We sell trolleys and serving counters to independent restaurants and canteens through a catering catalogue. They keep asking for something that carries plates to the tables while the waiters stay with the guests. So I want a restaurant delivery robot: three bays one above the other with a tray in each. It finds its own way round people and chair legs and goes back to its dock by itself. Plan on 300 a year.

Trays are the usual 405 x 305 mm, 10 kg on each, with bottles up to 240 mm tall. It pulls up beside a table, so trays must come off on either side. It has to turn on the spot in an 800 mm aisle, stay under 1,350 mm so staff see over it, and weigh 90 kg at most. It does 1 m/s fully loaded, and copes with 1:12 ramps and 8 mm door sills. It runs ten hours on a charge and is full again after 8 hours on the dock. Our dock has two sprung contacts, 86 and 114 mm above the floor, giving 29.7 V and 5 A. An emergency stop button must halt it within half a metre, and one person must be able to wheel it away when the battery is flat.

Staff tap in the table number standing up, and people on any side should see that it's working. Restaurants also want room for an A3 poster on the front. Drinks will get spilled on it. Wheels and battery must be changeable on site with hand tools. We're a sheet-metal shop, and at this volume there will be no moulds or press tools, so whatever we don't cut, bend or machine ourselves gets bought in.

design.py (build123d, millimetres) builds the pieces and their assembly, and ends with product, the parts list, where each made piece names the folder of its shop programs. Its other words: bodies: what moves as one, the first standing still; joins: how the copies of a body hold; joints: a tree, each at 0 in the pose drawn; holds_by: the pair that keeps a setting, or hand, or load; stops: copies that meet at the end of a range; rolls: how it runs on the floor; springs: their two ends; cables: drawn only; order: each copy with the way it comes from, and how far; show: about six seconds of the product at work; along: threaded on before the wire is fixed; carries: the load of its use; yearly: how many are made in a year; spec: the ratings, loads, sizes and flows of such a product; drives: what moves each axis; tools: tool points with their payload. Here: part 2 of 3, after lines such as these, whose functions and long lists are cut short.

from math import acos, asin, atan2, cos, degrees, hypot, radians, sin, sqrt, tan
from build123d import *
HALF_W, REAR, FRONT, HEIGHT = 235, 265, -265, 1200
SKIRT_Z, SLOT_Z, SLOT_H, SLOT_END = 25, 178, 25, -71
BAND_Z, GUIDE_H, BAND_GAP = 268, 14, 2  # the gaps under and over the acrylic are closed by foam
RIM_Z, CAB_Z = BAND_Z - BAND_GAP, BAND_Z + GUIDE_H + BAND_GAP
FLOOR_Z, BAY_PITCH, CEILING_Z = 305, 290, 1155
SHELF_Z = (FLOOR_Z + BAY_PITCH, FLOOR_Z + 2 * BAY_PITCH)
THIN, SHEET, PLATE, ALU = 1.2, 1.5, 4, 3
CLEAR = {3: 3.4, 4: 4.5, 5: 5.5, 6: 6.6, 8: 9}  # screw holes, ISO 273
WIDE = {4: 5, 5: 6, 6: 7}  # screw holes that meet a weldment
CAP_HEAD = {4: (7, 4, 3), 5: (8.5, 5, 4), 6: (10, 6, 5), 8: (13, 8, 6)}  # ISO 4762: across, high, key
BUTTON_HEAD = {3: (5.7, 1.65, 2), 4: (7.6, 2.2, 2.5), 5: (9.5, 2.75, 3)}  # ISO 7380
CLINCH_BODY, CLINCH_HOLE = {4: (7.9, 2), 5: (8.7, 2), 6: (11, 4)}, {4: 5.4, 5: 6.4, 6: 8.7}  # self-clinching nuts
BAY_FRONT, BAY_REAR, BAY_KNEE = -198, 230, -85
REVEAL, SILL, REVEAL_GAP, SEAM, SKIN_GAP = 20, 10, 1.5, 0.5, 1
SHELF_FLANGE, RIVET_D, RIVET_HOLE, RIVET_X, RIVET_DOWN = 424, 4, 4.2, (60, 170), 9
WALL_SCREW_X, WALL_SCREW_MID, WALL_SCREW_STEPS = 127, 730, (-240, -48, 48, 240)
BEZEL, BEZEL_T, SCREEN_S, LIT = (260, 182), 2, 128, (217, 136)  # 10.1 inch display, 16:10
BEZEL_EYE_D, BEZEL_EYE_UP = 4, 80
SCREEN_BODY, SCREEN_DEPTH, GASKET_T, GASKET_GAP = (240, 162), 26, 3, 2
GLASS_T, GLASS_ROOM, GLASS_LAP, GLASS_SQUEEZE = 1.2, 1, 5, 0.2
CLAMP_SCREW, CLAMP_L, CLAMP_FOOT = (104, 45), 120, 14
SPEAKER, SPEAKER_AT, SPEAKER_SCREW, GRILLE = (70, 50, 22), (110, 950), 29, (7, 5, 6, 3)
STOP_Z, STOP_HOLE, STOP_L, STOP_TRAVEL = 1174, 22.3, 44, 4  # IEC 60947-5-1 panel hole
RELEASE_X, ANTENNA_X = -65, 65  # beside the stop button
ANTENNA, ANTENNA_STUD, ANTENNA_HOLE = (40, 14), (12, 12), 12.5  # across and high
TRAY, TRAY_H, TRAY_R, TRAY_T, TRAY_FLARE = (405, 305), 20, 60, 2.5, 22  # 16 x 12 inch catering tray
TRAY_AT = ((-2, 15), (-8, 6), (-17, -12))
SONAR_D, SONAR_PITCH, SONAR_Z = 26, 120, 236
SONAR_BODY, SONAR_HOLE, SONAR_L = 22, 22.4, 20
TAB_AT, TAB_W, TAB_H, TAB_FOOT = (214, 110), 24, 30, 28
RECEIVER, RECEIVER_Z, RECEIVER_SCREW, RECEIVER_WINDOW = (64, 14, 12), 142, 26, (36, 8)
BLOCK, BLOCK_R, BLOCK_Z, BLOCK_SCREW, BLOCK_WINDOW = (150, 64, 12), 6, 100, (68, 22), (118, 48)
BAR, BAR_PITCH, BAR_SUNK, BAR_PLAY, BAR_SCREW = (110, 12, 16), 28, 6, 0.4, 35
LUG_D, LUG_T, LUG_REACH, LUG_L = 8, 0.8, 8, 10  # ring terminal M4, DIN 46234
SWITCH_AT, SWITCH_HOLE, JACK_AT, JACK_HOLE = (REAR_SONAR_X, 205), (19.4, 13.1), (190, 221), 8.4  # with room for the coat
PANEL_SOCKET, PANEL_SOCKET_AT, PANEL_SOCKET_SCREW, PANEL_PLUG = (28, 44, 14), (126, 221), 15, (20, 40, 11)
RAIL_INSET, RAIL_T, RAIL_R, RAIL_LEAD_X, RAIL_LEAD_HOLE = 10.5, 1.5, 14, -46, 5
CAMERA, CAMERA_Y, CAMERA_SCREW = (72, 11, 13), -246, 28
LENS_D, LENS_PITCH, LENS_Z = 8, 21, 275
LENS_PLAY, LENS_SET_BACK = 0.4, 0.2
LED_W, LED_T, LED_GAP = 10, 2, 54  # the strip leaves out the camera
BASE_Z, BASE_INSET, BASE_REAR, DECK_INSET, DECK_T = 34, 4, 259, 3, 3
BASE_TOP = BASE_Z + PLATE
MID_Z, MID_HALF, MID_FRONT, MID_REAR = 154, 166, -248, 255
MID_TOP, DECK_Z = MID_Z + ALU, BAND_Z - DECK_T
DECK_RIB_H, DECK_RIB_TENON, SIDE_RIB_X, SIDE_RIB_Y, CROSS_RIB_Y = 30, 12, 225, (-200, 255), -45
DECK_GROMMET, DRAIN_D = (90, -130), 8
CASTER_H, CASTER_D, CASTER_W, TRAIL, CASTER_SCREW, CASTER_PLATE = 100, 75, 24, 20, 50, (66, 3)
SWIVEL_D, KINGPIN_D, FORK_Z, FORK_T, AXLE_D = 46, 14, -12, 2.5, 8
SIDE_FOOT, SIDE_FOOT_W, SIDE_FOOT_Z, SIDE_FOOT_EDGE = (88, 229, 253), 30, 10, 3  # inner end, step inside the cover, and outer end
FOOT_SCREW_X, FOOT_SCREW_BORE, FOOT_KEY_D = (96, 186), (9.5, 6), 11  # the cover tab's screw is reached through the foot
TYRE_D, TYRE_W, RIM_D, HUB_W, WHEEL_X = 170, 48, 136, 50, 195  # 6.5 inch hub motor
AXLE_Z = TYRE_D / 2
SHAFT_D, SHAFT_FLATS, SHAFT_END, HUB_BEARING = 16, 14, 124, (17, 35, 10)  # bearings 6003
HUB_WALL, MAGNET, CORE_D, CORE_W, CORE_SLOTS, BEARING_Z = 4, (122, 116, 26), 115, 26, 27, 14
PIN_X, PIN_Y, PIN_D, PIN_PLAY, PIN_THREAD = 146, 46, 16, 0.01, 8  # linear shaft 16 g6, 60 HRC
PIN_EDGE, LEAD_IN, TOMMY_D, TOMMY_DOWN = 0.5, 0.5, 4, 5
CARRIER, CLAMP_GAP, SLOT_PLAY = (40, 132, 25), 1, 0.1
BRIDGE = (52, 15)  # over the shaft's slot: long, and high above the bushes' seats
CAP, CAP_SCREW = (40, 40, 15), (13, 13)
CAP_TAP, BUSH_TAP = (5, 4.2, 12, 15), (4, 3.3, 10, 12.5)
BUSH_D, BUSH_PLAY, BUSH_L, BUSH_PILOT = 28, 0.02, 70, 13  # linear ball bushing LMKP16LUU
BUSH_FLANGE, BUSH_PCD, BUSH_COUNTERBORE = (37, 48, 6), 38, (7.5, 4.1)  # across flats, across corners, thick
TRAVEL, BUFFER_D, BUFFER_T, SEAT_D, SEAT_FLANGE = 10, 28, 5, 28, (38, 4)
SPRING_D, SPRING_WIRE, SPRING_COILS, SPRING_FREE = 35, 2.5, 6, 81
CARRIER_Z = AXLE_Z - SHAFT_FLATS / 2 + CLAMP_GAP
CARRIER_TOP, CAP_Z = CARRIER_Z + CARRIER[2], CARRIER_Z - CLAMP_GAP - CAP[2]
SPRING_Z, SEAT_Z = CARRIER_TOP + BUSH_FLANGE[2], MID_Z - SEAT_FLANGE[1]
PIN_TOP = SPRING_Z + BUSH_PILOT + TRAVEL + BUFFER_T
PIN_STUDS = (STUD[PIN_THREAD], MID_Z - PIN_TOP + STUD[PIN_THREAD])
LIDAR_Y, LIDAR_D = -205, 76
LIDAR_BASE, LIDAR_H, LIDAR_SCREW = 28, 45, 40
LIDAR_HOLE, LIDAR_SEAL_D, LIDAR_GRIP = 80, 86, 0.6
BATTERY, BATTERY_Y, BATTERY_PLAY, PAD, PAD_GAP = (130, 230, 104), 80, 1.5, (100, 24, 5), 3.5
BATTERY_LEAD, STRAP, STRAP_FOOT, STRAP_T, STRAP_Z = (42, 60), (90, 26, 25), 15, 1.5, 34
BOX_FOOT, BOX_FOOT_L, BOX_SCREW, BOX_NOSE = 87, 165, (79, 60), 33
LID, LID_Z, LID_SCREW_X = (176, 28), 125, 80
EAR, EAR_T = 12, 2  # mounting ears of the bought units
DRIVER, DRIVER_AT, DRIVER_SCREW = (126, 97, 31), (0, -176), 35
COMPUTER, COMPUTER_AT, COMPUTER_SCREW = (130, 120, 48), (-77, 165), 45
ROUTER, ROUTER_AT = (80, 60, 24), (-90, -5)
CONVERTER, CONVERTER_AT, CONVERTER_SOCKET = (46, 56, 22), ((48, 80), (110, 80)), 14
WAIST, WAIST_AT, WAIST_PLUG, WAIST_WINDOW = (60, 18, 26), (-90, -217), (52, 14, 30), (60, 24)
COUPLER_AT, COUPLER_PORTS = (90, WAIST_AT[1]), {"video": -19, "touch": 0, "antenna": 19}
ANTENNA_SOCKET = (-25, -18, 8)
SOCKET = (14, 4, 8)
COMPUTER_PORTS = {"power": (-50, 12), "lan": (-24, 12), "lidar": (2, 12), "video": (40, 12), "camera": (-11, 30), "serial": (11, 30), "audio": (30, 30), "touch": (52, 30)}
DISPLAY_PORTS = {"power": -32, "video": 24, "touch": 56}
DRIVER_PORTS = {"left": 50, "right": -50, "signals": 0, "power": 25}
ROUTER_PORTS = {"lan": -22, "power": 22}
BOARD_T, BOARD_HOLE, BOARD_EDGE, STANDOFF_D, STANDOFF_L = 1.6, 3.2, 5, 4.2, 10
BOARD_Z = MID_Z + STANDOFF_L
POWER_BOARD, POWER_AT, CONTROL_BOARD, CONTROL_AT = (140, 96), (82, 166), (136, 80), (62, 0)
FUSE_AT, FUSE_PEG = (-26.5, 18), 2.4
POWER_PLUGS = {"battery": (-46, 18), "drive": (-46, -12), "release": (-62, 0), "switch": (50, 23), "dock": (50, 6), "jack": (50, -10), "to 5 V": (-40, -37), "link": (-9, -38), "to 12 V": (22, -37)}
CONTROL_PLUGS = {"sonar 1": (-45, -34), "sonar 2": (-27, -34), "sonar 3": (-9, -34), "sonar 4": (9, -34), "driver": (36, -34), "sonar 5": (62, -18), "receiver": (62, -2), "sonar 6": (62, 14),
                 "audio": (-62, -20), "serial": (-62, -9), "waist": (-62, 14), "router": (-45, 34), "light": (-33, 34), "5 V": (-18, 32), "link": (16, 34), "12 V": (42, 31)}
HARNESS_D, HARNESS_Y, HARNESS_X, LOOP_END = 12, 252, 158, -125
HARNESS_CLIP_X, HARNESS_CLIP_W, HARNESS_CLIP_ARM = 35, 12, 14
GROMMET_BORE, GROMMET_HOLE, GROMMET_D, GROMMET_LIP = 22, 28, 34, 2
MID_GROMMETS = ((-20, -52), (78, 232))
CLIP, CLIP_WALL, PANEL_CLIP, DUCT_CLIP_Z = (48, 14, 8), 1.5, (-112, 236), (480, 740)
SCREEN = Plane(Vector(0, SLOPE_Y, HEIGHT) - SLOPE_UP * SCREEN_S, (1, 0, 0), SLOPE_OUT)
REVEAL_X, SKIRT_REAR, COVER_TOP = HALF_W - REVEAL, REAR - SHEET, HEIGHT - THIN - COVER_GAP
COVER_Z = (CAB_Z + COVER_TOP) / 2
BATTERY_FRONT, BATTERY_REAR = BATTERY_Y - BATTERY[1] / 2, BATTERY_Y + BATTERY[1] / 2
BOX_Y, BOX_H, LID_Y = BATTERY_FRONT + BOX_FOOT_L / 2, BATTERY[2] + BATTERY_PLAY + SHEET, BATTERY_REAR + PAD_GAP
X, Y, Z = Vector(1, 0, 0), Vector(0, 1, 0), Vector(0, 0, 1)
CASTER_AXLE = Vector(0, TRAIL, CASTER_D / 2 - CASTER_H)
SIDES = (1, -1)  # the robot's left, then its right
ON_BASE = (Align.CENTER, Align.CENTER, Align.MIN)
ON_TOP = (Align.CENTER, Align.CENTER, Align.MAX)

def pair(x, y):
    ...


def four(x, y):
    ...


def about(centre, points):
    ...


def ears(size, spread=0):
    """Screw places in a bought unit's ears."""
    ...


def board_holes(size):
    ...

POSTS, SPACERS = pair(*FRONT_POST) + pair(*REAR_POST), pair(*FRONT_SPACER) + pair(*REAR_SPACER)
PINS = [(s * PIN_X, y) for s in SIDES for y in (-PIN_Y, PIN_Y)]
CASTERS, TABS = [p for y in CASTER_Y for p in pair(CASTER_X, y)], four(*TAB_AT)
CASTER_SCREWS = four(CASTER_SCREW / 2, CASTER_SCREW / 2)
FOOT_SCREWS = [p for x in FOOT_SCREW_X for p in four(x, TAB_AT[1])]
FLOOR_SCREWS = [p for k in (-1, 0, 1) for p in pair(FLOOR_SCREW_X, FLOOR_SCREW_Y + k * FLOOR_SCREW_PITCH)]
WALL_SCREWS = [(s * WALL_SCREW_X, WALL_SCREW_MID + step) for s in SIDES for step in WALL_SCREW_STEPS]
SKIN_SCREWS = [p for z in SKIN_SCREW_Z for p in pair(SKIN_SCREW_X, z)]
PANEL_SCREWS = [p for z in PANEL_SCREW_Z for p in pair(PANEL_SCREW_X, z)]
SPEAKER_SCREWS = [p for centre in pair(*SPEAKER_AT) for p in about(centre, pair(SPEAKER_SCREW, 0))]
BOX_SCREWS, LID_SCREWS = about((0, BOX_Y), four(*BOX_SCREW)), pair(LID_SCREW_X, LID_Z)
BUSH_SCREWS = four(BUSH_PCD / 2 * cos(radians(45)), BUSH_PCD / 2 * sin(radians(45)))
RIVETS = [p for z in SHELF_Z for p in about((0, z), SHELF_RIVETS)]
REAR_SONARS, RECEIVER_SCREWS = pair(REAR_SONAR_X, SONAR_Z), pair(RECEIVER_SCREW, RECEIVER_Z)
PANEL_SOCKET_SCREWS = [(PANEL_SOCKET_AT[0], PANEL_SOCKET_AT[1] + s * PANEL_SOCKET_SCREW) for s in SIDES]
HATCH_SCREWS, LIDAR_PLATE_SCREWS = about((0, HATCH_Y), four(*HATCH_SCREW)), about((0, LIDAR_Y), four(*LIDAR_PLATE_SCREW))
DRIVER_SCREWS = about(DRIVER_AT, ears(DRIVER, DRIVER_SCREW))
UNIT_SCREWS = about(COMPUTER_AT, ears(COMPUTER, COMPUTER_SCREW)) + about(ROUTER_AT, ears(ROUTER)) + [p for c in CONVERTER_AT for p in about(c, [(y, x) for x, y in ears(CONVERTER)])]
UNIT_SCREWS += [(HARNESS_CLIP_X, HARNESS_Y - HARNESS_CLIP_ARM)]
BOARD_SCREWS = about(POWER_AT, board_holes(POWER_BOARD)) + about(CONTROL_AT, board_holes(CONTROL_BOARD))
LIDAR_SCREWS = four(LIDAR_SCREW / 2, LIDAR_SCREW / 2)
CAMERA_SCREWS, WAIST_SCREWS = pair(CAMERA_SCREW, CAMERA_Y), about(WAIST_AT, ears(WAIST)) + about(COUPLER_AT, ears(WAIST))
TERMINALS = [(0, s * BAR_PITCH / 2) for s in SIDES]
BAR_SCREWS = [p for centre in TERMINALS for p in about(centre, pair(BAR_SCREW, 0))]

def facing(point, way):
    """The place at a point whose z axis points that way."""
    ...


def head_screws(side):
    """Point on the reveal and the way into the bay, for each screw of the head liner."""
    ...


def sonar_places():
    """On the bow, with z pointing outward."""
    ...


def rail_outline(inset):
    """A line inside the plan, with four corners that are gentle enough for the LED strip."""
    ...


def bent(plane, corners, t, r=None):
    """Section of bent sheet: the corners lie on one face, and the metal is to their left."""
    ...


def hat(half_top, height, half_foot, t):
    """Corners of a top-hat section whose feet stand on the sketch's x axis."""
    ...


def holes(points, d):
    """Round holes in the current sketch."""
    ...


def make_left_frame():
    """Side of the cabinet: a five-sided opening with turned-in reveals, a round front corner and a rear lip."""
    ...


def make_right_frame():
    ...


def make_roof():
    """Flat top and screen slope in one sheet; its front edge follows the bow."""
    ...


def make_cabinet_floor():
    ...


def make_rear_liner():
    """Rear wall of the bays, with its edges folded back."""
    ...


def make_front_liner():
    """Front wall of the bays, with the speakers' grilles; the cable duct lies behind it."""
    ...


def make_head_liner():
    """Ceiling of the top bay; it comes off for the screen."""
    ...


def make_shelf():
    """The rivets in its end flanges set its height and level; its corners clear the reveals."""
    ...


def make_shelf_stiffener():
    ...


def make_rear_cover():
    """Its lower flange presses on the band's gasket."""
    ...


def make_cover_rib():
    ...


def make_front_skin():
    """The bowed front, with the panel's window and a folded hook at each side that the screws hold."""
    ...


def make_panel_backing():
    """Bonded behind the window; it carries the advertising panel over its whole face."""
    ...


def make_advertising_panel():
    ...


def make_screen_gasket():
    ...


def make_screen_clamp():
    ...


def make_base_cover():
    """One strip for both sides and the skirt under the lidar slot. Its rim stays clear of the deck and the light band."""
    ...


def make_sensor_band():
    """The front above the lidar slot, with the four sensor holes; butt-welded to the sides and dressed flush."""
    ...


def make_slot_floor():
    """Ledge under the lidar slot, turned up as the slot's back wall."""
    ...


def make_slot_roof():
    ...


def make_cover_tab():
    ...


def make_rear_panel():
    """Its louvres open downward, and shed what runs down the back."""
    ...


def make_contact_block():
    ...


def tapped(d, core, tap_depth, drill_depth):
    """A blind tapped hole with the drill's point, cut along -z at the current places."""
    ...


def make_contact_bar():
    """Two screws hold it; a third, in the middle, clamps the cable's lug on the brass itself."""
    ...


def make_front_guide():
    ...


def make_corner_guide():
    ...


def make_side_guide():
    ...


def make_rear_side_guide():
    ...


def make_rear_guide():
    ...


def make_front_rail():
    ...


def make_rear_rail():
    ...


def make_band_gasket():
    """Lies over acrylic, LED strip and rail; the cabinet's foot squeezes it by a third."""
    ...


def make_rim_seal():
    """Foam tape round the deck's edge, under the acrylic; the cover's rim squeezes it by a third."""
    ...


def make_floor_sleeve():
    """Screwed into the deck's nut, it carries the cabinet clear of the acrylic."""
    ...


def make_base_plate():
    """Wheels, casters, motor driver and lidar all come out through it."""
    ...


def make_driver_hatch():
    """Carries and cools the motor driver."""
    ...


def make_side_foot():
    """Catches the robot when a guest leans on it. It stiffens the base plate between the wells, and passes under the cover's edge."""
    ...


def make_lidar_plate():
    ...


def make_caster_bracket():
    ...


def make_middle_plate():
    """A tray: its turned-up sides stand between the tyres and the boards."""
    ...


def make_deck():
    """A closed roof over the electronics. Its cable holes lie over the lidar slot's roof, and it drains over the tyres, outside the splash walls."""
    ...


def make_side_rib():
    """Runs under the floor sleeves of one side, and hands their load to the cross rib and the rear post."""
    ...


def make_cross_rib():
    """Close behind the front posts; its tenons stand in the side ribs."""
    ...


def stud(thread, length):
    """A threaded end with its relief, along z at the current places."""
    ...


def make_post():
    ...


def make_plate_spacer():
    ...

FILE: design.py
def make_battery_box():
    """A tunnel with play all round the battery: a stop at its front, and two ears at its rear for the lid."""
    half, front, rear = BATTERY[0] / 2 + BATTERY_PLAY + SHEET, -BOX_FOOT_L / 2, LID_Y - BOX_Y
    end, nose = rear - 2.5 * SHEET, front - PAD_GAP - SHEET
    with BuildPart() as box:
        extrude(bent(Plane.XZ.offset(-end), hat(half, BOX_H, BOX_FOOT, SHEET), SHEET), amount=end - front, dir=-Y)
        with Locations((0, BOX_FOOT_L / 2)):
            Box(2 * BOX_FOOT, BOX_FOOT_L, 4 * SHEET, align=(Align.CENTER, Align.MIN, Align.MIN), mode=Mode.SUBTRACT)
        extrude(bent(Plane.XY.offset(LID_Z - BASE_TOP), [(LID[0] / 2, rear), (half - SHEET, rear), (half - SHEET, 0)], SHEET), amount=LID[1] / 2, both=True)
        mirror(about=Plane.YZ)
        extrude(bent(Plane.YZ, [(0, BOX_H), (nose, BOX_H), (nose, BOX_H - BOX_NOSE)], SHEET), amount=half - 10, both=True)
        with Locations(*four(*BOX_SCREW)):
            Hole(CLEAR[4] / 2, 2 * SHEET)
        with Locations(*[facing((x, rear, z - BASE_TOP), Y) for x, z in LID_SCREWS]):
            Hole(CLINCH_HOLE[4] / 2, 2 * SHEET)
    return box.part


def make_battery_lid():
    """Screwed on from the rear, it squeezes the pads at both ends of the battery."""
    with BuildPart() as lid:
        with BuildSketch():
            RectangleRounded(*LID, 4)
            holes(pair(LID_SCREW_X, 0), WIDE[4])
        extrude(amount=PLATE)
    return lid.part


# ---------------------------------------------------------------- suspension
def make_guide_pin():
    """A bar through the cross hole, above the balls' track, holds it while its lower nut is tightened."""
    length = PIN_TOP - BASE_TOP
    with BuildPart() as pin:
        Cylinder((PIN_D - PIN_PLAY) / 2, length, align=ON_BASE)
        chamfer(pin.edges().filter_by(GeomType.CIRCLE), PIN_EDGE)
        for place, long in zip((facing(Vector(), -Z), facing(Z * length, Z)), PIN_STUDS):
            with Locations(place):
                add(stud(PIN_THREAD, long))
        with Locations(facing(Z * (length - TOMMY_DOWN), X)):
            Hole(TOMMY_D / 2)
    return pin.part


def make_wheel_carrier():
    """Rolls up and down the pins on two ball bushings; the motor shaft's flats lie in the slot in its underside.
    The deep bridge over the slot keeps the bushes parallel when the cap is tightened."""
    with BuildPart() as carrier:
        Box(*CARRIER, align=ON_BASE)
        with Locations((0, 0, CARRIER[2])):
            Box(CARRIER[0], *BRIDGE, align=ON_BASE)
        Box(CARRIER[0], SHAFT_D + SLOT_PLAY, SHAFT_FLATS - CLAMP_GAP, align=ON_BASE, mode=Mode.SUBTRACT)
        with Locations(*[(0, s * PIN_Y, CARRIER[2]) for s in SIDES]):
            CounterSinkHole(BUSH_D / 2, BUSH_D / 2 + LEAD_IN, counter_sink_angle=90)
            with Locations(*BUSH_SCREWS):
                tapped(*BUSH_TAP)
        with Locations(*[facing((x, y, 0), -Z) for x, y in four(*CAP_SCREW)]):
            tapped(*CAP_TAP)
    return carrier.part


def make_shaft_cap():
    with BuildPart() as cap:
        Box(*CAP, align=ON_BASE)
        with Locations(*four(*CAP_SCREW)):
            Hole(CLEAR[CAP_TAP[0]] / 2)
    return cap.part


def make_guide_bush():
    """Its pilot guides the spring. Balls, cage and lip seals are left out"""
    flats, corners, thick = BUSH_FLANGE
    with BuildPart() as bush:
        with Locations((0, 0, thick + BUSH_PILOT)):
            Cylinder((BUSH_D - BUSH_PLAY) / 2, BUSH_L, align=ON_TOP)
        chamfer(bush.edges().filter_by(GeomType.CIRCLE), LEAD_IN)
        with BuildSketch():
            Rectangle(flats, flats)
            Circle(corners / 2, mode=Mode.INTERSECT)
        extrude(amount=thick)
        Hole(PIN_D / 2)
        with Locations((0, 0, thick)), Locations(*BUSH_SCREWS):
            CounterBoreHole(CLEAR[4] / 2, BUSH_COUNTERBORE[0] / 2, BUSH_COUNTERBORE[1], thick)
    return bush.part


def make_spring_seat():
    """Screwed down the pin's stud to its shoulder, it holds the spring without the middle plate, and carries the upper buffer."""
    with BuildPart() as seat:
        Cylinder(SEAT_D / 2, SEAT_Z - PIN_TOP, align=ON_TOP)
        chamfer(seat.edges().group_by(Axis.Z)[0], LEAD_IN)
        Cylinder(SEAT_FLANGE[0] / 2, SEAT_FLANGE[1], align=ON_BASE)
        Hole(PIN_THREAD / 2)
    return seat.part


def ring(outer, inner, length, align=ON_BASE):
    with BuildPart() as part:
        Cylinder(outer / 2, length, align=align)
        Hole(inner / 2)
    return part.part


def make_spring():
    return ring(SPRING_D, SPRING_D - 2 * SPRING_WIRE, SEAT_Z - SPRING_Z)


def make_stop_buffer():
    return ring(BUFFER_D, PIN_D, BUFFER_T)


# ---------------------------------------------------------------- hub motor, about z, its shaft toward -z; windings and seals are left out
def make_hub_stator():
    end, shoulder = SHAFT_END - WHEEL_X, PIN_X + CARRIER[0] / 2 - WHEEL_X
    with BuildPart() as stator:
        with BuildSketch(Plane.XY.offset(end)):
            Circle(SHAFT_D / 2)
            Rectangle(SHAFT_D, SHAFT_FLATS, mode=Mode.INTERSECT)
        extrude(amount=shoulder - end)
        with Locations((0, 0, shoulder)):
            Cylinder(11, -shoulder - HUB_W / 2 - 0.5, align=ON_BASE)
            Cylinder(HUB_BEARING[0] / 2 - 0.02, HUB_W / 2 - 2 - shoulder, align=ON_BASE)
        with BuildSketch():
            Circle(CORE_D / 2)
            with PolarLocations(CORE_D / 2 - 10, CORE_SLOTS):
                Rectangle(21, 3, mode=Mode.SUBTRACT)
        extrude(amount=CORE_W / 2, both=True)
        with Locations(facing(Z * CORE_W / 2, Z), facing(Z * -CORE_W / 2, -Z)):
            add(ring(64, 22, 10, ON_TOP), mode=Mode.SUBTRACT)
        with Locations((0, 0, end)):
            Cylinder(4.5, 45, align=ON_BASE, mode=Mode.SUBTRACT)
    return stator.part


def make_hub_rotor():
    half, boss = HUB_W / 2, HUB_BEARING[1] / 2
    with BuildPart() as rotor:
        with BuildSketch(Plane.XZ):
            Polygon((boss, -half), (RIM_D / 2 - 8, -half), (RIM_D / 2, 3 - half), (RIM_D / 2, half - 3), (RIM_D / 2 - 8, half), (boss + 8, half), (boss + 5, half + 3), (0, half + 3),
                    (0, BEARING_Z + HUB_BEARING[2]), (boss, BEARING_Z + HUB_BEARING[2]), (boss, BEARING_Z), (boss + 4, BEARING_Z), (boss + 4, half - HUB_WALL), (MAGNET[0] / 2, half - HUB_WALL),
                    (MAGNET[0] / 2, HUB_WALL - half), (boss + 4, HUB_WALL - half), (boss + 4, -BEARING_Z), (boss, -BEARING_Z), align=None)
        revolve(axis=Axis.Z)
        with Locations(facing(Z * half, Z), facing(Z * -half, -Z)), PolarLocations(52, 6):
            Cylinder(3.5, 1.5, align=ON_BASE)
    return rotor.part


def make_hub_magnets():
    return ring(*MAGNET, align=Align.CENTER)


def make_hub_bearing():
    return ring(HUB_BEARING[1], HUB_BEARING[0], HUB_BEARING[2])


def make_hub_encoder():
    return ring(48, 22, 3)


def make_tyre():
    with BuildPart() as tyre:
        Cylinder(TYRE_D / 2, TYRE_W)
        fillet(tyre.edges().filter_by(GeomType.CIRCLE), 10)
        Hole(RIM_D / 2)
        with Locations((0, 0, -9), (0, 0, 9)):
            add(ring(TYRE_D + 2, TYRE_D - 4, 3, Align.CENTER), mode=Mode.SUBTRACT)
    return tyre.part


# ---------------------------------------------------------------- caster, from the top of its plate
def make_caster_plate():
    with BuildPart() as plate:
        with BuildSketch():
            RectangleRounded(CASTER_PLATE[0], CASTER_PLATE[0], 6)
            holes(CASTER_SCREWS, CLEAR[6])
        extrude(amount=-CASTER_PLATE[1])
        Cylinder(SWIVEL_D / 2, -FORK_Z, align=ON_TOP)
        Cylinder(KINGPIN_D / 2, 5 - FORK_Z, align=ON_TOP)
        with Locations((0, 0, FORK_Z - 4.1)):
            Cylinder(KINGPIN_D / 2 + 3, 2, align=ON_TOP)
    return plate.part


def make_caster_fork():
    inside = CASTER_W / 2 + 0.5
    with BuildPart() as fork:
        with BuildSketch(Plane.YZ.offset(inside)):
            with Locations((-10, FORK_Z - 5), (10, FORK_Z - 5)):
                Circle(4)
            with Locations((CASTER_AXLE.Y, CASTER_AXLE.Z)):
                Circle(10)
            make_hull()
        extrude(amount=FORK_T)
        mirror(about=Plane.YZ)
        with Locations((0, 0, FORK_Z)):
            add(ring(SWIVEL_D, KINGPIN_D + 0.1, 4, ON_TOP))
        with Locations(facing(CASTER_AXLE, X)):
            Cylinder(AXLE_D / 2, 2 * (inside + FORK_T + 3))
    return fork.part


def make_caster_wheel():
    with BuildPart() as wheel:
        Cylinder(CASTER_D / 2, CASTER_W)
        fillet(wheel.edges().filter_by(GeomType.CIRCLE), 5)
        Hole(AXLE_D / 2 + 0.05)
        with Locations(facing(Z * CASTER_W / 2, Z), facing(Z * -CASTER_W / 2, -Z)):
            add(ring(44, 20, 3, ON_TOP), mode=Mode.SUBTRACT)
    return wheel.part


# ---------------------------------------------------------------- bought electrical units
def eared_case(size, spread=0, fins=0):
    """A case on a foot with an ear at each end."""
    with BuildPart() as case:
        Box(*size, align=ON_BASE)
        fillet(case.edges().filter_by(Axis.Z), 3)
        Box(size[0] + 2 * EAR, size[1] - 6, EAR_T, align=ON_BASE)
        with Locations(*ears(size, spread)):
            Hole(CLEAR[4] / 2)
        if fins:
            with Locations((0, 0, size[2])), GridLocations(8, 0, fins, 1):
                Box(4, size[1], size[2] / 5, align=ON_TOP, mode=Mode.SUBTRACT)
    return case.part


def sockets(places):
    """Keyed sockets on the current part, each opening along the z of its place."""
    with Locations(*places):
        Box(SOCKET[0], SOCKET[2] + 2, SOCKET[1], align=ON_BASE)
        with Locations((0, SOCKET[2] / 2 + 1)):
            Box(4, 2, SOCKET[1], align=ON_BASE)


def on_face(points, way):
    return [Plane(p, X, way).location for p in points]


def make_motor_driver():
    with BuildPart() as driver:
        add(eared_case(DRIVER, DRIVER_SCREW, 13))
        sockets(on_face([(x, DRIVER[1] / 2, DRIVER[2] / 2) for x in DRIVER_PORTS.values()], Y))
    return driver.part


def make_computer():
    with BuildPart() as computer:
        add(eared_case(COMPUTER, COMPUTER_SCREW, 14))
        sockets(on_face([(x, -COMPUTER[1] / 2, z) for x, z in COMPUTER_PORTS.values()], -Y))
    return computer.part


def make_router():
    with BuildPart() as router:
        add(eared_case(ROUTER))
        sockets(on_face([(x, ROUTER[1] / 2, ROUTER[2] / 2) for x in ROUTER_PORTS.values()], Y))
        with Locations((*ANTENNA_SOCKET[:2], ROUTER[2])):
            Cylinder(3.2, ANTENNA_SOCKET[2], align=ON_BASE)
    return router.part


def make_antenna():
    """Stands outside on the rear cover, which is its ground plane; its lead comes through the stud."""
    with BuildPart() as antenna:
        Cylinder(ANTENNA[0] / 2, ANTENNA[1], align=ON_BASE)
        fillet(antenna.edges().group_by(Axis.Z)[-1], 5)
        Cylinder(ANTENNA_STUD[0] / 2, ANTENNA_STUD[1], align=ON_TOP)
    return antenna.part


def make_converter():
    with BuildPart() as converter:
        add(eared_case(CONVERTER))
        sockets([Pos(x, y, CONVERTER[2]) * Rot(0, 0, 90) for x, y in pair(CONVERTER_SOCKET, 0)])
    return converter.part


def make_battery():
    """It slides out by the webbing strap on its rear end."""
    wide, out, high = STRAP
    with BuildPart() as battery:
        Box(*BATTERY, align=ON_BASE)
        fillet(battery.edges(), 4)
        sockets(on_face([(BATTERY_LEAD[0], BATTERY[1] / 2, BATTERY_LEAD[1])], Y))
        end = Plane((0, BATTERY[1] / 2, STRAP_Z))
        extrude(bent(end, hat(wide / 2, out, wide / 2 + STRAP_FOOT, STRAP_T), STRAP_T, 4), amount=high / 2, both=True)
    return battery.part


def make_battery_pad():
    with BuildPart() as pad:
        Box(*PAD, align=ON_BASE)
    return pad.part


def blind(points, d, depth):
    """Tapped holes of a bought unit, up from the given points."""
    with Locations(*points):
        Cylinder(d / 2, depth, align=ON_BASE, mode=Mode.SUBTRACT)


def make_lidar_base():
    with BuildPart() as base:
        Cylinder(LIDAR_D / 2, LIDAR_BASE, align=ON_BASE)
        chamfer(base.edges().group_by(Axis.Z)[-1], 1)
        Cylinder(10, LIDAR_BASE + 10, align=ON_BASE)
        blind(LIDAR_SCREWS, 3, 9)
    return base.part


def make_lidar_head():
    with BuildPart() as head:
        Cylinder(LIDAR_D / 2 - 2, LIDAR_H - LIDAR_BASE - SEAM, align=ON_BASE)
        fillet(head.edges().group_by(Axis.Z)[-1], 3)
        Cylinder(10.03, 10 - SEAM, align=ON_BASE, mode=Mode.SUBTRACT)
        with Locations(*[facing((x, 9 - LIDAR_D / 2, 7.5), -Y) for x in (-11, 11)]):
            Cylinder(4.5, 10, align=ON_BASE, mode=Mode.SUBTRACT)
    return head.part


def make_ultrasonic_head():
    with BuildPart() as head:
        Cylinder(SONAR_D / 2, 1.5, align=ON_BASE)
        fillet(head.edges().group_by(Axis.Z)[-1], 1)
        with Locations((0, 0, 1.5)):
            add(ring(17, 16, 0.5, ON_TOP), mode=Mode.SUBTRACT)
        Cylinder(SONAR_BODY / 2, SONAR_L, align=ON_TOP)
        with BuildSketch(Plane.YZ):
            barb, catch = SONAR_HOLE / 2 + 0.6, -SHEET - 0.3
            Polygon((-barb, catch), (0.8 - barb, -7), (barb - 0.8, -7), (barb, catch), align=None)
        extrude(amount=2, both=True)
    return head.part


def make_depth_camera():
    with BuildPart() as camera:
        Box(*CAMERA, align=ON_BASE)
        blind(pair(CAMERA_SCREW, 0), 3, 6)
        with Locations(*[facing((k * LENS_PITCH, FRONT + LENS_SET_BACK - CAMERA_Y, LENS_Z - BAND_Z), -Y) for k in (-1, 0, 1)]):
            Cylinder((LENS_D - LENS_PLAY) / 2, CAMERA_Y - FRONT - CAMERA[1] / 2, align=ON_TOP)
            Cylinder(LENS_D / 2 - 1, LENS_SET_BACK, align=ON_TOP, mode=Mode.SUBTRACT)
        sockets(on_face([(0, CAMERA[1] / 2, LENS_Z - BAND_Z)], Y))
    return camera.part


def make_dock_receiver():
    """Its dark window stands in the rear panel, over the contact bars."""
    with BuildPart() as receiver:
        Box(*RECEIVER, align=ON_TOP)
        with BuildSketch():
            SlotOverall(RECEIVER_WINDOW[0] - SEAM, RECEIVER_WINDOW[1] - SEAM)
        extrude(amount=SHEET)
        blind([(x, y, -8) for x, y in pair(RECEIVER_SCREW, 0)], 3, 8)
    return receiver.part


def make_led_strip():
    """One length all round, stuck by its back on the rails."""
    with BuildPart() as strip:
        extrude(rail_outline(RAIL_INSET - LED_T), amount=LED_W / 2, both=True)
        extrude(rail_outline(RAIL_INSET), amount=LED_W / 2, both=True, mode=Mode.SUBTRACT)
        with Locations((0, FRONT)):
            Box(LED_GAP, LED_GAP, LED_W, mode=Mode.SUBTRACT)
    return strip.part


def make_display():
    with BuildPart() as display:
        with BuildSketch():
            RectangleRounded(*BEZEL, 4)
        extrude(amount=BEZEL_T)
        with BuildSketch():
            RectangleRounded(*SCREEN_BODY, 3)
        extrude(amount=-SCREEN_DEPTH)
        with Locations((0, 0, BEZEL_T)):
            Box(LIT[0] + 2 * GLASS_ROOM, LIT[1] + 2 * GLASS_ROOM, BEZEL_T, align=ON_TOP, mode=Mode.SUBTRACT)
        blind([(x, y, -SCREEN_DEPTH) for x, y in four(*CLAMP_SCREW)], 4, 9)
        with Locations((0, BEZEL_EYE_UP, BEZEL_T)):
            Hole(BEZEL_EYE_D / 2, SEAM)
        with Locations(*[(x, -SCREEN_BODY[1] / 2, -SCREEN_DEPTH) for x in DISPLAY_PORTS.values()]):
            Box(26, 2 * SOCKET[1], SCREEN_DEPTH - 4, align=ON_BASE, mode=Mode.SUBTRACT)
        sockets(on_face([(x, SOCKET[1] - SCREEN_BODY[1] / 2, -SCREEN_DEPTH / 2) for x in DISPLAY_PORTS.values()], -Y))
    return display.part


def make_display_seal():
    """The rubber bed of the touch glass."""
    with BuildPart() as seal:
        Box(LIT[0] + 2 * GLASS_ROOM, LIT[1] + 2 * GLASS_ROOM, BEZEL_T, align=ON_TOP)
        Box(LIT[0] - 2 * GLASS_SQUEEZE, LIT[1] - 2 * GLASS_SQUEEZE, GLASS_T - GLASS_SQUEEZE, align=ON_TOP, mode=Mode.SUBTRACT)
        Box(LIT[0] - 2 * GLASS_LAP, LIT[1] - 2 * GLASS_LAP, BEZEL_T, align=ON_TOP, mode=Mode.SUBTRACT)
    return seal.part


def make_display_glass():
    with BuildPart() as glass:
        Box(*LIT, GLASS_T, align=ON_TOP)
    return glass.part


def make_speaker():
    with BuildPart() as speaker:
        Box(*SPEAKER, align=ON_BASE)
        fillet(speaker.edges().filter_by(Axis.Z), 5)
        Cone(22, 8, 7, align=ON_BASE, mode=Mode.SUBTRACT)
        blind(pair(SPEAKER_SCREW, 0), 3, 9)
    return speaker.part


def make_stop_switch():
    with BuildPart() as switch:
        Cylinder(29 / 2, 6, align=ON_BASE)
        Cylinder(22 / 2, STOP_L, align=ON_TOP)
        with Locations((0, 0, 6)):
            Cylinder(7.05, 14, align=ON_TOP, mode=Mode.SUBTRACT)
    return switch.part


def make_stop_mushroom():
    with BuildPart() as mushroom:
        with Locations((0, 0, 6 + STOP_TRAVEL)):
            Cylinder(20, 10, align=ON_BASE)
            fillet(mushroom.edges().group_by(Axis.Z)[-1], 7)
            Cylinder(7, 13, align=ON_TOP)
    return mushroom.part


def make_release_switch():
    return make_stop_switch()


def make_release_button():
    with BuildPart() as button:
        with Locations((0, 0, 6 + STOP_TRAVEL)):
            Cylinder(12, 3, align=ON_BASE)
            fillet(button.edges().group_by(Axis.Z)[-1], 1.5)
            Cylinder(7, 13, align=ON_TOP)
    return button.part


def make_rocker_switch():
    with BuildPart() as switch:
        Box(21, 15, 2, align=ON_BASE)
        Box(19, 12.7, 11, align=ON_TOP)
        Box(7.8, 4.8, 17.1, align=ON_TOP)
        with BuildSketch(Plane.XZ):
            Polygon((-8.3, 2), (8.3, 2), (8.3, 5.1), (-8.3, 3.1), align=None)
        extrude(amount=5, both=True)
    return switch.part


def make_charge_socket():
    with BuildPart() as socket:
        Cylinder(5, 2, align=ON_BASE)
        Cylinder(4, 8, align=ON_TOP)
        Cylinder(3.25, 13, align=ON_TOP)
        with Locations((0, 0, 2)):
            add(ring(5.7, 2, 9, ON_TOP), mode=Mode.SUBTRACT)
    return socket.part


def make_panel_socket():
    """Every lead of the rear panel ends in it."""
    with BuildPart() as socket:
        Box(*PANEL_SOCKET, align=ON_TOP)
        blind([(0, s * PANEL_SOCKET_SCREW, -8) for s in SIDES], 3, 8)
    return socket.part


def make_panel_plug():
    with BuildPart() as plug:
        Box(*PANEL_PLUG, align=(Align.MAX, Align.CENTER, Align.CENTER))
        with Locations((0, 0, -PANEL_PLUG[2] / 2)):
            Box(PANEL_PLUG[0], 10, 2, align=(Align.MAX, Align.CENTER, Align.MAX))
    return plug.part


def make_harness_clip():
    """Anchors the rear panel's harness, so that a pull never reaches the boards."""
    r = HARNESS_D / 2 + EAR_T
    with BuildPart() as clip:
        with BuildSketch(Plane.YZ):
            Rectangle(HARNESS_CLIP_ARM + r, EAR_T, align=(Align.MAX, Align.MIN))
            with Locations((0, r)):
                Circle(r)
                Circle(HARNESS_D / 2, mode=Mode.SUBTRACT)
        extrude(amount=HARNESS_CLIP_W / 2, both=True)
        with Locations((0, -HARNESS_CLIP_ARM)):
            Hole(CLEAR[4] / 2)
    return clip.part


def make_waist_socket():
    return eared_case(WAIST)


def make_waist_plug():
    """Stands up through the cabinet's floor into the duct behind the front skin."""
    with BuildPart() as plug:
        Box(*WAIST_PLUG, align=ON_BASE)
        with Locations((0, -WAIST_PLUG[1] / 2)):
            Box(10, 2, WAIST_PLUG[2], align=(Align.CENTER, Align.MAX, Align.MIN))
    return plug.part


def make_waist_coupler():
    """The screen's video and touch leads and the antenna's lead part here, each in a shielded socket of its own."""
    with BuildPart() as coupler:
        add(eared_case(WAIST))
        sockets(on_face([(x, 0, WAIST[2]) for x in COUPLER_PORTS.values()], Z))
        sockets(on_face([(x, WAIST[1] / 2, WAIST[2] / 2) for x in COUPLER_PORTS.values()], Y))
    return coupler.part


def make_cable_lug():
    with BuildPart() as lug:
        with BuildSketch():
            Circle(LUG_D / 2)
            Rectangle(LUG_REACH, 4, align=(Align.MIN, Align.CENTER))
            Circle(4.3 / 2, mode=Mode.SUBTRACT)
        extrude(amount=LUG_T)
        with Locations((LUG_REACH, 0)):
            Cylinder(2.2, LUG_L, align=ON_BASE)
    return lug.part


def make_cable_clip():
    with BuildPart() as clip:
        Box(CLIP[0] + 2 * CLIP_WALL, CLIP[1], CLIP[2] + 2 * CLIP_WALL, align=ON_BASE)
        with Locations((0, 0, CLIP_WALL)):
            Box(*CLIP, align=ON_BASE, mode=Mode.SUBTRACT)
    return clip.part


def grommet_for(bore, hole, across, t):
    with BuildPart() as grommet:
        with Locations((0, 0, t)):
            Cylinder(across / 2, GROMMET_LIP, align=ON_BASE)
        fillet(grommet.edges().group_by(Axis.Z)[-1], 1)
        Cylinder(hole / 2, t, align=ON_BASE)
        Cone(hole / 2 - 1, hole / 2 + 0.8, GROMMET_LIP, align=ON_TOP)
        Hole(bore / 2)
    return grommet.part


def make_grommet():
    return grommet_for(GROMMET_BORE, GROMMET_HOLE, GROMMET_D, ALU)


def make_lidar_seal():
    """Grips the lidar's base, and keeps spills on the ledge out of the chassis."""
    return grommet_for(LIDAR_D - LIDAR_GRIP, LIDAR_HOLE, LIDAR_SEAL_D, SHEET)


def board(size):
    with BuildPart() as part:
        with BuildSketch():
            RectangleRounded(*size, 3)
            holes(board_holes(size), BOARD_HOLE)
        extrude(amount=BOARD_T)
    return part.part

def make_power_board():
    with BuildPart() as power_board:
        add(board(POWER_BOARD))
        with Locations(FUSE_AT):
            Hole(FUSE_PEG / 2)
    return power_board.part


def make_control_board():
    return board(CONTROL_BOARD)


def tray_form(inset, foot, top):
    """The flared form of the tray, so far inside its rim."""
    sections = []
    for z, narrow in ((foot, inset + TRAY_FLARE), (top, inset)):
        with BuildSketch(Plane.XY.offset(z)) as level:
            RectangleRounded(TRAY[0] - 2 * narrow, TRAY[1] - 2 * narrow, TRAY_R - narrow)
        sections.append(level.sketch)
    return sections


def make_tray():
    with BuildPart() as tray:
        loft(tray_form(3, 0, TRAY_H - 5))
        with BuildSketch(Plane.XY.offset(TRAY_H)):
            RectangleRounded(*TRAY, TRAY_R)
        extrude(amount=-6)
        fillet(tray.edges().group_by(Axis.Z)[-1], 1.5)
        loft(tray_form(2, TRAY_T - 1, TRAY_H), mode=Mode.SUBTRACT)
    return tray.part


def make_tray_lining():
    """The tray's bonded non-slip rubber surface."""
    with BuildPart() as lining:
        loft(tray_form(2, TRAY_T - 1, TRAY_H))
        loft(tray_form(3.5, TRAY_T, TRAY_H), mode=Mode.SUBTRACT)
    return lining.part


# ---------------------------------------------------------------- standard parts
def screw(d, length, across, high, key, dome):
    with BuildPart() as part:
        with BuildSketch(Plane.XZ):
            with BuildLine():
                shoulder, crown = (across / 2, high * (0.15 if dome else 0.9)), (across * (0.32 if dome else 0.45), high)
                Polyline(crown, (0, high), (0, -length), (0.38 * d, -length), (d / 2, 0.12 * d - length), (d / 2, 0), (across / 2, 0), shoulder)
                RadiusArc(shoulder, crown, -across / 2) if dome else Line(shoulder, crown)
            make_face()
        revolve(axis=Axis.Z)
        with BuildSketch(Plane.XY.offset(high)):
            RegularPolygon(key / 2, 6, major_radius=False)
        extrude(amount=-0.55 * high, mode=Mode.SUBTRACT)
    return part.part


def make_cap_screw(d, length):
    return screw(d, length, *CAP_HEAD[d], dome=False)


def make_button_screw(d, length):
    return screw(d, length, *BUTTON_HEAD[d], dome=True)


def make_nut(d, flats, high, collar=0):
    with BuildPart() as nut:
        with BuildSketch():
            RegularPolygon(flats / 2, 6, major_radius=False)
        extrude(amount=high)
        if collar:
            Cylinder(0.45 * flats, high + collar, align=ON_BASE)
        Hole(d / 2)
    return nut.part


def make_clinch_nut(d):
    with BuildPart() as nut:
        Cylinder(CLINCH_BODY[d][0] / 2, CLINCH_BODY[d][1], align=ON_BASE)
        Cylinder(CLINCH_HOLE[d] / 2, 0.9, align=ON_TOP)
        Hole(d / 2)
    return nut.part


def make_rivet(grip):
    with BuildPart() as rivet:
        Cylinder(RIVET_D / 2, grip, align=ON_TOP)
        with Locations(facing(Vector(), Z), facing(Z * -grip, -Z)):
            add(rivet_head())
    return rivet.part


def rivet_head():
    r, high = 0.875 * RIVET_D, 0.6 * RIVET_D
    with BuildPart() as head:
        with BuildSketch(Plane.XZ):
            with BuildLine():
                Polyline((0, high), (0, 0), (r, 0))
                TangentArc((0, high), (r, 0), tangent=(1, 0))
            make_face()
        revolve(axis=Axis.Z)
    return head.part


def make_standoff():
    return ring(STANDOFF_D, 3, STANDOFF_L)


def level(points, z, way=Z):
    """Places on a level face."""
    return [facing((x, y, z), way) for x, y in points]


def upright(points, y, way):
    """Places on a wall across the robot, from their x and z."""
    return [Plane((x, y, z), X, way).location for x, z in points]


def turned(side):
    """Half a turn for the right-hand side."""
    return Rot(0, 0, 90 - 90 * side)


if __name__ == "__main__":
    cabinet, bay_y, above = Pos(0, 0, CAB_Z), (BAY_FRONT + BAY_REAR) / 2, lambda z: Pos(0, 0, z)
    hubs = [Plane((s * WHEEL_X, 0, AXLE_Z), (0, s, 0), (s, 0, 0)).location for s in SIDES]
    casters = [Pos(x, y, CASTER_H) for x, y in CASTERS]
    screen, block, junction = SCREEN.offset(GASKET_GAP).location, upright([(0, BLOCK_Z)], SKIRT_REAR - BLOCK[2], Y)[0], upright([PANEL_SOCKET_AT], SKIRT_REAR, Y)[0]
    stop, release, aerial = upright([(x, STOP_Z) for x in (0, RELEASE_X, ANTENNA_X)], REAR, Y)
    head_places = head_screws(1) + head_screws(-1)
    trays = [Pos(x, y, z) for (x, y), z in zip(TRAY_AT, (FLOOR_Z, *SHELF_Z))]

    bracket, caster_plate, caster_fork, caster_wheel = make_caster_bracket(), make_caster_plate(), make_caster_fork(), make_caster_wheel()
    pin, buffer, carrier, bush, cap, spring, seat = make_guide_pin(), make_stop_buffer(), make_wheel_carrier(), make_guide_bush(), make_shaft_cap(), make_spring(), make_spring_seat()
    stator, rotor, magnets, bearing, encoder, tyre = make_hub_stator(), make_hub_rotor(), make_hub_magnets(), make_hub_bearing(), make_hub_encoder(), make_tyre()
    post, spacer, tab, sleeve, bar, sonar, converter = make_post(), make_plate_spacer(), make_cover_tab(), make_floor_sleeve(), make_contact_bar(), make_ultrasonic_head(), make_converter()
    shelf, stiffener, rib, clamp, speaker, tray, lining = make_shelf(), make_shelf_stiffener(), make_cover_rib(), make_screen_clamp(), make_speaker(), make_tray(), make_tray_lining()
    side_rib, panel_nut, grommet, standoff, lug, clip = make_side_rib(), make_nut(22, 27, 5), make_grommet(), make_standoff(), make_cable_lug(), make_cable_clip()
    corner_guide, side_guide, rear_side_guide, both_ways_up = make_corner_guide(), make_side_guide(), make_rear_side_guide(), [above(BAND_Z), above(BAND_Z + GUIDE_H) * Rot(0, 180, 0)]
    pad, rivet, locknut6, side_foot = make_battery_pad(), make_rivet(2 * THIN), make_nut(6, 10, 5.2, 1.8), make_side_foot()
    m8x20, m6x16, m6x12, m6x8, m5x25, m4x10 = (make_cap_screw(*size) for size in ((8, 20), (6, 16), (6, 12), (6, 8), (5, 25), (4, 10)))
    m5x10, m4x12, m4x8, m4x6, m3x10, m3x8, m3x6 = (make_button_screw(*size) for size in ((5, 10), (4, 12), (4, 8), (4, 6), (3, 10), (3, 8), (3, 6)))
    locknut, clinch4, clinch5, clinch6 = make_nut(8, 13, 6.8, 2.4), make_clinch_nut(4), make_clinch_nut(5), make_clinch_nut(6)

    assembly = Compound(children=[
        above(BASE_Z) * make_base_plate(),  # Base plate-1
        *[above(PLATE) * p * bracket for p in casters],  # Caster bracket
        *[p * caster_plate for p in casters],  # Caster plate
        *[p * caster_fork for p in casters],  # Caster fork
        *[p * facing(CASTER_AXLE, X) * caster_wheel for p in casters],  # Caster wheel
        *[c * p * clinch6 for c in casters for p in level(CASTER_SCREWS, PLATE)],  # Caster nut
        *[c * p * m6x12 for c in casters for p in level(CASTER_SCREWS, -CASTER_PLATE[1], -Z)],  # Caster screw
        *[p * pin for p in level(PINS, BASE_TOP)],  # Guide pin
        *[p * locknut for p in level(PINS, BASE_Z, -Z) + level(PINS, MID_TOP)],  # Pin nut
        *[p * buffer for p in level(PINS, BASE_TOP) + level(PINS, PIN_TOP, -Z)],  # Stop buffer
        *[Pos(s * PIN_X, 0, CARRIER_Z) * carrier for s in SIDES],  # Wheel carrier
        *[p * bush for p in level(PINS, CARRIER_TOP)],  # Guide bush
        *[p * m4x10 for centre in PINS for p in level(about(centre, BUSH_SCREWS), SPRING_Z - BUSH_COUNTERBORE[1])],  # Bush screw
        *[Pos(s * PIN_X, 0, CAP_Z) * cap for s in SIDES],  # Shaft cap
        *[p * m5x25 for s in SIDES for p in level(about((s * PIN_X, 0), four(*CAP_SCREW)), CAP_Z, -Z)],  # Cap screw
        *[p * spring for p in level(PINS, SPRING_Z)],  # Spring
        *[p * seat for p in level(PINS, SEAT_Z)],  # Spring seat
        *[p * stator for p in hubs],  # Hub stator
        *[p * above(3) * encoder for p in hubs],  # Hub encoder
        *[p * rotor for p in hubs],  # Hub rotor
        *[p * magnets for p in hubs],  # Hub magnets
        *[p * above(z) * bearing for p in hubs for z in (BEARING_Z, -BEARING_Z - HUB_BEARING[2])],  # Hub bearing
        *[p * tyre for p in hubs],  # Tyre
        *[p * post for p in level(POSTS, BASE_TOP)],  # Post
        *[p * locknut for p in level(POSTS, BASE_Z, -Z)],  # Post nut
        *[p * m8x20 for p in level(POSTS, BAND_Z)],  # Post screw
        *[p * spacer for p in level(SPACERS, BASE_TOP)],  # Plate spacer
        *[p * locknut6 for p in level(SPACERS, BASE_Z, -Z)],  # Spacer nut
        *[p * m6x16 for p in level(SPACERS, MID_TOP)],  # Spacer screw
        above(BASE_Z - ALU) * make_driver_hatch(),  # Driver hatch-1
        *[p * m4x8 for p in level(HATCH_SCREWS, BASE_Z - ALU, -Z)],  # Hatch screw
        *[p * clinch4 for p in level(DRIVER_SCREWS, BASE_Z - ALU, -Z)],  # Driver nut
        Pos(*DRIVER_AT, BASE_Z) * make_motor_driver(),  # Motor driver-1
        *[p * m4x8 for p in level(DRIVER_SCREWS, BASE_Z + EAR_T)],  # Driver screw
        Pos(0, BATTERY_Y, BASE_TOP) * make_battery(),  # Battery-1
        *[p * pad for p in upright([(0, LID_Z)], BATTERY_FRONT - PAD_GAP, Y) + upright([(0, LID_Z)], LID_Y, -Y)],  # Battery pad
        Pos(0, BOX_Y, BASE_TOP) * make_battery_box(),  # Battery box-1
        upright([(0, LID_Z)], LID_Y, Y)[0] * make_battery_lid(),  # Battery lid-1
        *[p * m4x6 for p in level(BOX_SCREWS, BASE_TOP + SHEET)],  # Box screw
        *[p * clinch4 for p in upright(LID_SCREWS, LID_Y - SHEET, -Y)],  # Lid nut
        *[p * m4x8 for p in upright(LID_SCREWS, LID_Y + PLATE, Y)],  # Lid screw
        above(MID_Z) * make_middle_plate(),  # Middle plate-1
        *[p * clinch4 for p in level(UNIT_SCREWS, MID_Z, -Z)],  # Unit nut
        *[p * standoff for p in level(BOARD_SCREWS, MID_Z)],  # Standoff
        *[p * grommet for p in level(MID_GROMMETS, MID_Z) + level(pair(*DECK_GROMMET), DECK_Z)],  # Plate grommet
        *[p * clinch4 for p in level(LIDAR_PLATE_SCREWS, MID_TOP)],  # Plate nut
        Pos(0, LIDAR_Y, MID_Z - ALU) * make_lidar_plate(),  # Lidar plate-1
        *[p * m4x8 for p in level(LIDAR_PLATE_SCREWS, MID_Z - ALU, -Z)],  # Plate screw
        Pos(0, LIDAR_Y, MID_Z) * make_lidar_base(),  # Lidar base-1
        Pos(0, LIDAR_Y, MID_Z + LIDAR_BASE + SEAM) * make_lidar_head(),  # Lidar head-1
        *[p * m3x10 for p in level(about((0, LIDAR_Y), LIDAR_SCREWS), MID_Z - ALU, -Z)],  # Lidar screw
        Pos(*COMPUTER_AT, MID_TOP) * make_computer(),  # Computer-1
        Pos(*ROUTER_AT, MID_TOP) * make_router(),  # Router-1
        Pos(*CONVERTER_AT[0], MID_TOP) * Rot(0, 0, 90) * converter,  # Logic converter-1
        Pos(*CONVERTER_AT[1], MID_TOP) * Rot(0, 0, 90) * converter,  # Main converter-1
        Pos(HARNESS_CLIP_X, HARNESS_Y, MID_TOP) * make_harness_clip(),  # Harness clip-1
        *[p * m4x8 for p in level(UNIT_SCREWS, MID_TOP + EAR_T)],  # Unit screw
        Pos(*POWER_AT, BOARD_Z) * make_power_board(),  # Power board-1
        Pos(*CONTROL_AT, BOARD_Z) * make_control_board(),  # Control board-1
        *[p * m3x6 for p in level(BOARD_SCREWS, BOARD_Z + BOARD_T)],  # Board screw
        above(SKIRT_Z) * make_base_cover(),  # Base cover-1
        above(SLOT_Z + SLOT_H) * make_sensor_band(),  # Sensor band-1
        above(SLOT_Z) * make_slot_floor(),  # Slot floor-1
        Pos(0, LIDAR_Y, SLOT_Z - SHEET) * make_lidar_seal(),  # Lidar seal-1
        above(SLOT_Z + SLOT_H) * make_slot_roof(),  # Slot roof-1
        *[Pos(x, y, BASE_TOP) * turned(x / abs(x)) * tab for x, y in TABS],  # Cover tab
        *[p * clinch5 for p in level(TABS, BASE_TOP + PLATE)],  # Tab nut
        *[p * m5x10 for p in level(TABS, BASE_Z, -Z)],  # Tab screw
        *[Pos(0, y, BASE_Z) * turned(s) * side_foot for y in (-TAB_AT[1], TAB_AT[1]) for s in SIDES],  # Side foot
        *[p * m5x25 for p in level(FOOT_SCREWS, SIDE_FOOT_Z + FOOT_SCREW_BORE[1], -Z)],  # Foot screw
        *[p * sonar for p in [place.location for place in sonar_places()] + upright(REAR_SONARS, REAR, Y)],  # Ultrasonic head
        *[p * clinch4 for p in upright(PANEL_SCREWS, SKIRT_REAR - SHEET, -Y)],  # Panel nut
        Pos(0, REAR, SKIRT_Z) * make_rear_panel(),  # Rear panel-1
        *[p * m4x6 for p in upright(PANEL_SCREWS, REAR, Y)],  # Panel screw
        block * make_contact_block(),  # Contact block-1
        *[block * p * m4x12 for p in level(four(*BLOCK_SCREW), BLOCK[2] + SHEET)],  # Block screw
        *[block * p * bar for p in level(TERMINALS, BLOCK[2] - BAR_SUNK)],  # Contact bar
        *[block * p * m4x12 for p in level(BAR_SCREWS, 0, -Z)],  # Bar screw
        *[block * Plane((x, y, BLOCK[2] - BAR_SUNK), X, -Z).location * lug for x, y in TERMINALS],  # Cable lug
        *[block * p * m4x6 for p in level(TERMINALS, BLOCK[2] - BAR_SUNK - LUG_T, -Z)],  # Terminal screw
        upright([(0, RECEIVER_Z)], SKIRT_REAR, Y)[0] * make_dock_receiver(),  # Dock receiver-1
        *[p * m3x8 for p in upright(RECEIVER_SCREWS, REAR, Y)],  # Receiver screw
        upright([SWITCH_AT], REAR, Y)[0] * make_rocker_switch(),  # Main switch-1
        upright([JACK_AT], REAR, Y)[0] * make_charge_socket(),  # Charge socket-1
        upright([JACK_AT], SKIRT_REAR, -Y)[0] * make_nut(8, 13, 4),  # Socket nut-1
        junction * make_panel_socket(),  # Panel socket-1
        *[p * m3x8 for p in upright(PANEL_SOCKET_SCREWS, REAR, Y)],  # Socket screw
        junction * Pos(-PANEL_SOCKET[0] / 2, 0, -PANEL_SOCKET[2] / 2) * make_panel_plug(),  # Panel plug-1
        above(DECK_Z) * make_deck(),  # Deck-1
        *[Pos(s * SIDE_RIB_X, 0, DECK_Z) * side_rib for s in SIDES],  # Side rib
        Pos(0, CROSS_RIB_Y, DECK_Z) * make_cross_rib(),  # Cross rib-1
        above(BAND_Z) * make_front_rail(),  # Front rail-1
        above(BAND_Z) * make_rear_rail(),  # Rear rail-1
        *[p * clinch5 for p in level(FLOOR_SCREWS, DECK_Z, -Z)],  # Deck nut
        Pos(0, CAMERA_Y, BAND_Z) * make_depth_camera(),  # Depth camera-1
        *[p * m3x8 for p in level(CAMERA_SCREWS, DECK_Z, -Z)],  # Camera screw
        Pos(*WAIST_AT, BAND_Z) * make_waist_socket(),  # Waist socket-1
        Pos(*WAIST_AT, BAND_Z + WAIST[2]) * make_waist_plug(),  # Waist plug-1
        Pos(*COUPLER_AT, BAND_Z) * make_waist_coupler(),  # Waist coupler-1
        *[p * m4x6 for p in level(WAIST_SCREWS, BAND_Z + EAR_T)],  # Waist screw
        above(BAND_Z) * make_front_guide(),  # Front guide-1
        *[p * corner_guide for p in both_ways_up],  # Corner guide
        *[p * side_guide for p in both_ways_up],  # Side guide
        *[p * rear_side_guide for p in both_ways_up],  # Rear side guide
        Pos(0, REAR, BAND_Z) * make_rear_guide(),  # Rear guide-1
        above(LENS_Z) * make_led_strip(),  # LED strip-1
        above(BAND_Z + GUIDE_H) * make_band_gasket(),  # Band gasket-1
        above(BAND_Z - GASKET_T) * make_rim_seal(),  # Rim seal-1
        *[p * sleeve for p in level(FLOOR_SCREWS, BAND_Z)],  # Floor sleeve
        above(FLOOR_Z) * make_cabinet_floor(),  # Cabinet floor-1
        *[p * m5x10 for p in level(FLOOR_SCREWS, FLOOR_Z)],  # Floor screw
        *[p * clip for p in [upright([PANEL_CLIP], SKIRT_REAR, -Y)[0] * Rot(0, 0, 90), *upright([(x, z) for x, _ in (WAIST_AT, COUPLER_AT) for z in DUCT_CLIP_Z], BAY_FRONT - THIN, -Y)]],  # Cable clip
        cabinet * make_left_frame(),  # Left frame-1
        cabinet * make_right_frame(),  # Right frame-1
        cabinet * make_roof(),  # Roof-1
        Pos(0, BAY_REAR, FLOOR_Z) * make_rear_liner(),  # Rear liner-1
        Pos(0, BAY_FRONT, FLOOR_Z) * make_front_liner(),  # Front liner-1
        *[Pos(0, bay_y, z) * shelf for z in SHELF_Z],  # Shelf
        *[Pos(0, bay_y, z - THIN) * Rot(0, 180, 0) * stiffener for z in SHELF_Z],  # Shelf stiffener
        *[p * rivet for p in upright(RIVETS, BAY_REAR + THIN, Y) + upright(RIVETS, BAY_FRONT - THIN, -Y)],  # Shelf rivet
        SCREEN.location * make_screen_gasket(),  # Screen gasket-1
        screen * make_display(),  # Display-1
        screen * above(BEZEL_T) * make_display_seal(),  # Display seal-1
        screen * above(BEZEL_T) * make_display_glass(),  # Display glass-1
        *[screen * turned(s) * Pos(CLAMP_SCREW[0], 0, -SCREEN_DEPTH) * clamp for s in SIDES],  # Screen clamp
        *[screen * p * m4x8 for p in level(four(*CLAMP_SCREW), -SCREEN_DEPTH - SHEET, -Z)],  # Clamp screw
        *[p * speaker for p in upright(pair(*SPEAKER_AT), BAY_FRONT - THIN, -Y)],  # Speaker
        *[p * m3x8 for p in upright(SPEAKER_SCREWS, BAY_FRONT, Y)],  # Speaker screw
        *[facing(p - way * THIN, -way) * clinch4 for p, way in head_places],  # Head nut
        Pos(0, BAY_KNEE, CEILING_Z) * make_head_liner(),  # Head liner-1
        *[facing(p + way * THIN, way) * m4x6 for p, way in head_places],  # Head screw
        Pos(0, REAR, COVER_Z) * make_rear_cover(),  # Rear cover-1
        *[p * rib for p in upright(pair(WALL_SCREW_X, WALL_SCREW_MID), REAR - THIN, -Y)],  # Cover rib
        *[p * clinch6 for p in upright(WALL_SCREWS, BAY_REAR + 2 * THIN, Y)],  # Rib nut
        *[p * m6x8 for p in upright(WALL_SCREWS, BAY_REAR, -Y)],  # Wall screw
        stop * make_stop_switch(),  # Stop switch-1
        stop * make_stop_mushroom(),  # Stop mushroom-1
        stop * facing(Z * -THIN, -Z) * panel_nut,  # Stop nut-1
        release * make_release_switch(),  # Release switch-1
        release * make_release_button(),  # Release button-1
        release * facing(Z * -THIN, -Z) * panel_nut,  # Release nut-1
        aerial * make_antenna(),  # Antenna-1
        aerial * facing(Z * -THIN, -Z) * make_nut(ANTENNA_STUD[0], 17, 4),  # Antenna nut-1
        cabinet * make_front_skin(),  # Front skin-1
        cabinet * make_panel_backing(),  # Panel backing-1
        cabinet * make_advertising_panel(),  # Advertising panel-1
        *[p * clinch4 for p in upright(SKIN_SCREWS, BAY_FRONT - 2 * THIN, -Y)],  # Skin nut
        *[p * m4x6 for p in upright(SKIN_SCREWS, BAY_FRONT, Y)],  # Skin screw
        *[p * tray for p in trays],  # Tray
        *[p * lining for p in trays],  # Tray lining
    ])


# ---------------------------------------------------------------- wiring
def route(d, colour, corners, start="frame"):
    """A cable along straight runs, with each corner rounded to a little over three diameters. Unless it is a twin, one sheath holds all of its cores."""
    points = [Vector(p) for p in corners]
    ways = [(b - a).normalized() for a, b in zip(points, points[1:])]
    through = [(points[0], ways[0])]
    for corner, a, b in zip(points[1:], ways, ways[1:]):
        back = 3.3 * d * tan(acos(a.dot(b)) / 2)
        through += [(corner - a * back, a), (corner + b * back, b)]
    through.append((points[-1], ways[-1]))
    return {"d": d, "finish": f"{colour} rubber", "through": [["frame" if k else start, [round(v, 1) for v in p], [round(v, 3) for v in w]] for k, (p, w) in enumerate(through)]}


def twin(corners, apart):
    """A red and a black core side by side."""
    return [route(1.6, colour, [Vector(p) + apart * k for p in corners]) for k, colour in zip(SIDES, ("red", "black"))]


def up(point, z):
    return Vector(point[0], point[1], z)


def arch(a, b, z):
    """From one upright plug over to another."""
    return [a, up(tuple(a), z), up(tuple(b), z), b]


power = {name: Vector(*about(POWER_AT, [p])[0], BOARD_Z + BOARD_T) for name, p in POWER_PLUGS.items()}
control = {name: Vector(*about(CONTROL_AT, [p])[0], BOARD_Z + BOARD_T) for name, p in CONTROL_PLUGS.items()}
computer = {name: Vector(COMPUTER_AT[0] + x, COMPUTER_AT[1] - COMPUTER[1] / 2 - SOCKET[1], MID_TOP + z) for name, (x, z) in COMPUTER_PORTS.items()}
driver = {name: Vector(x, DRIVER_AT[1] + DRIVER[1] / 2 + SOCKET[1], BASE_Z + DRIVER[2] / 2) for name, x in DRIVER_PORTS.items()}
router = {name: Vector(ROUTER_AT[0] + x, ROUTER_AT[1] + ROUTER[1] / 2 + SOCKET[1], MID_TOP + ROUTER[2] / 2) for name, x in ROUTER_PORTS.items()}
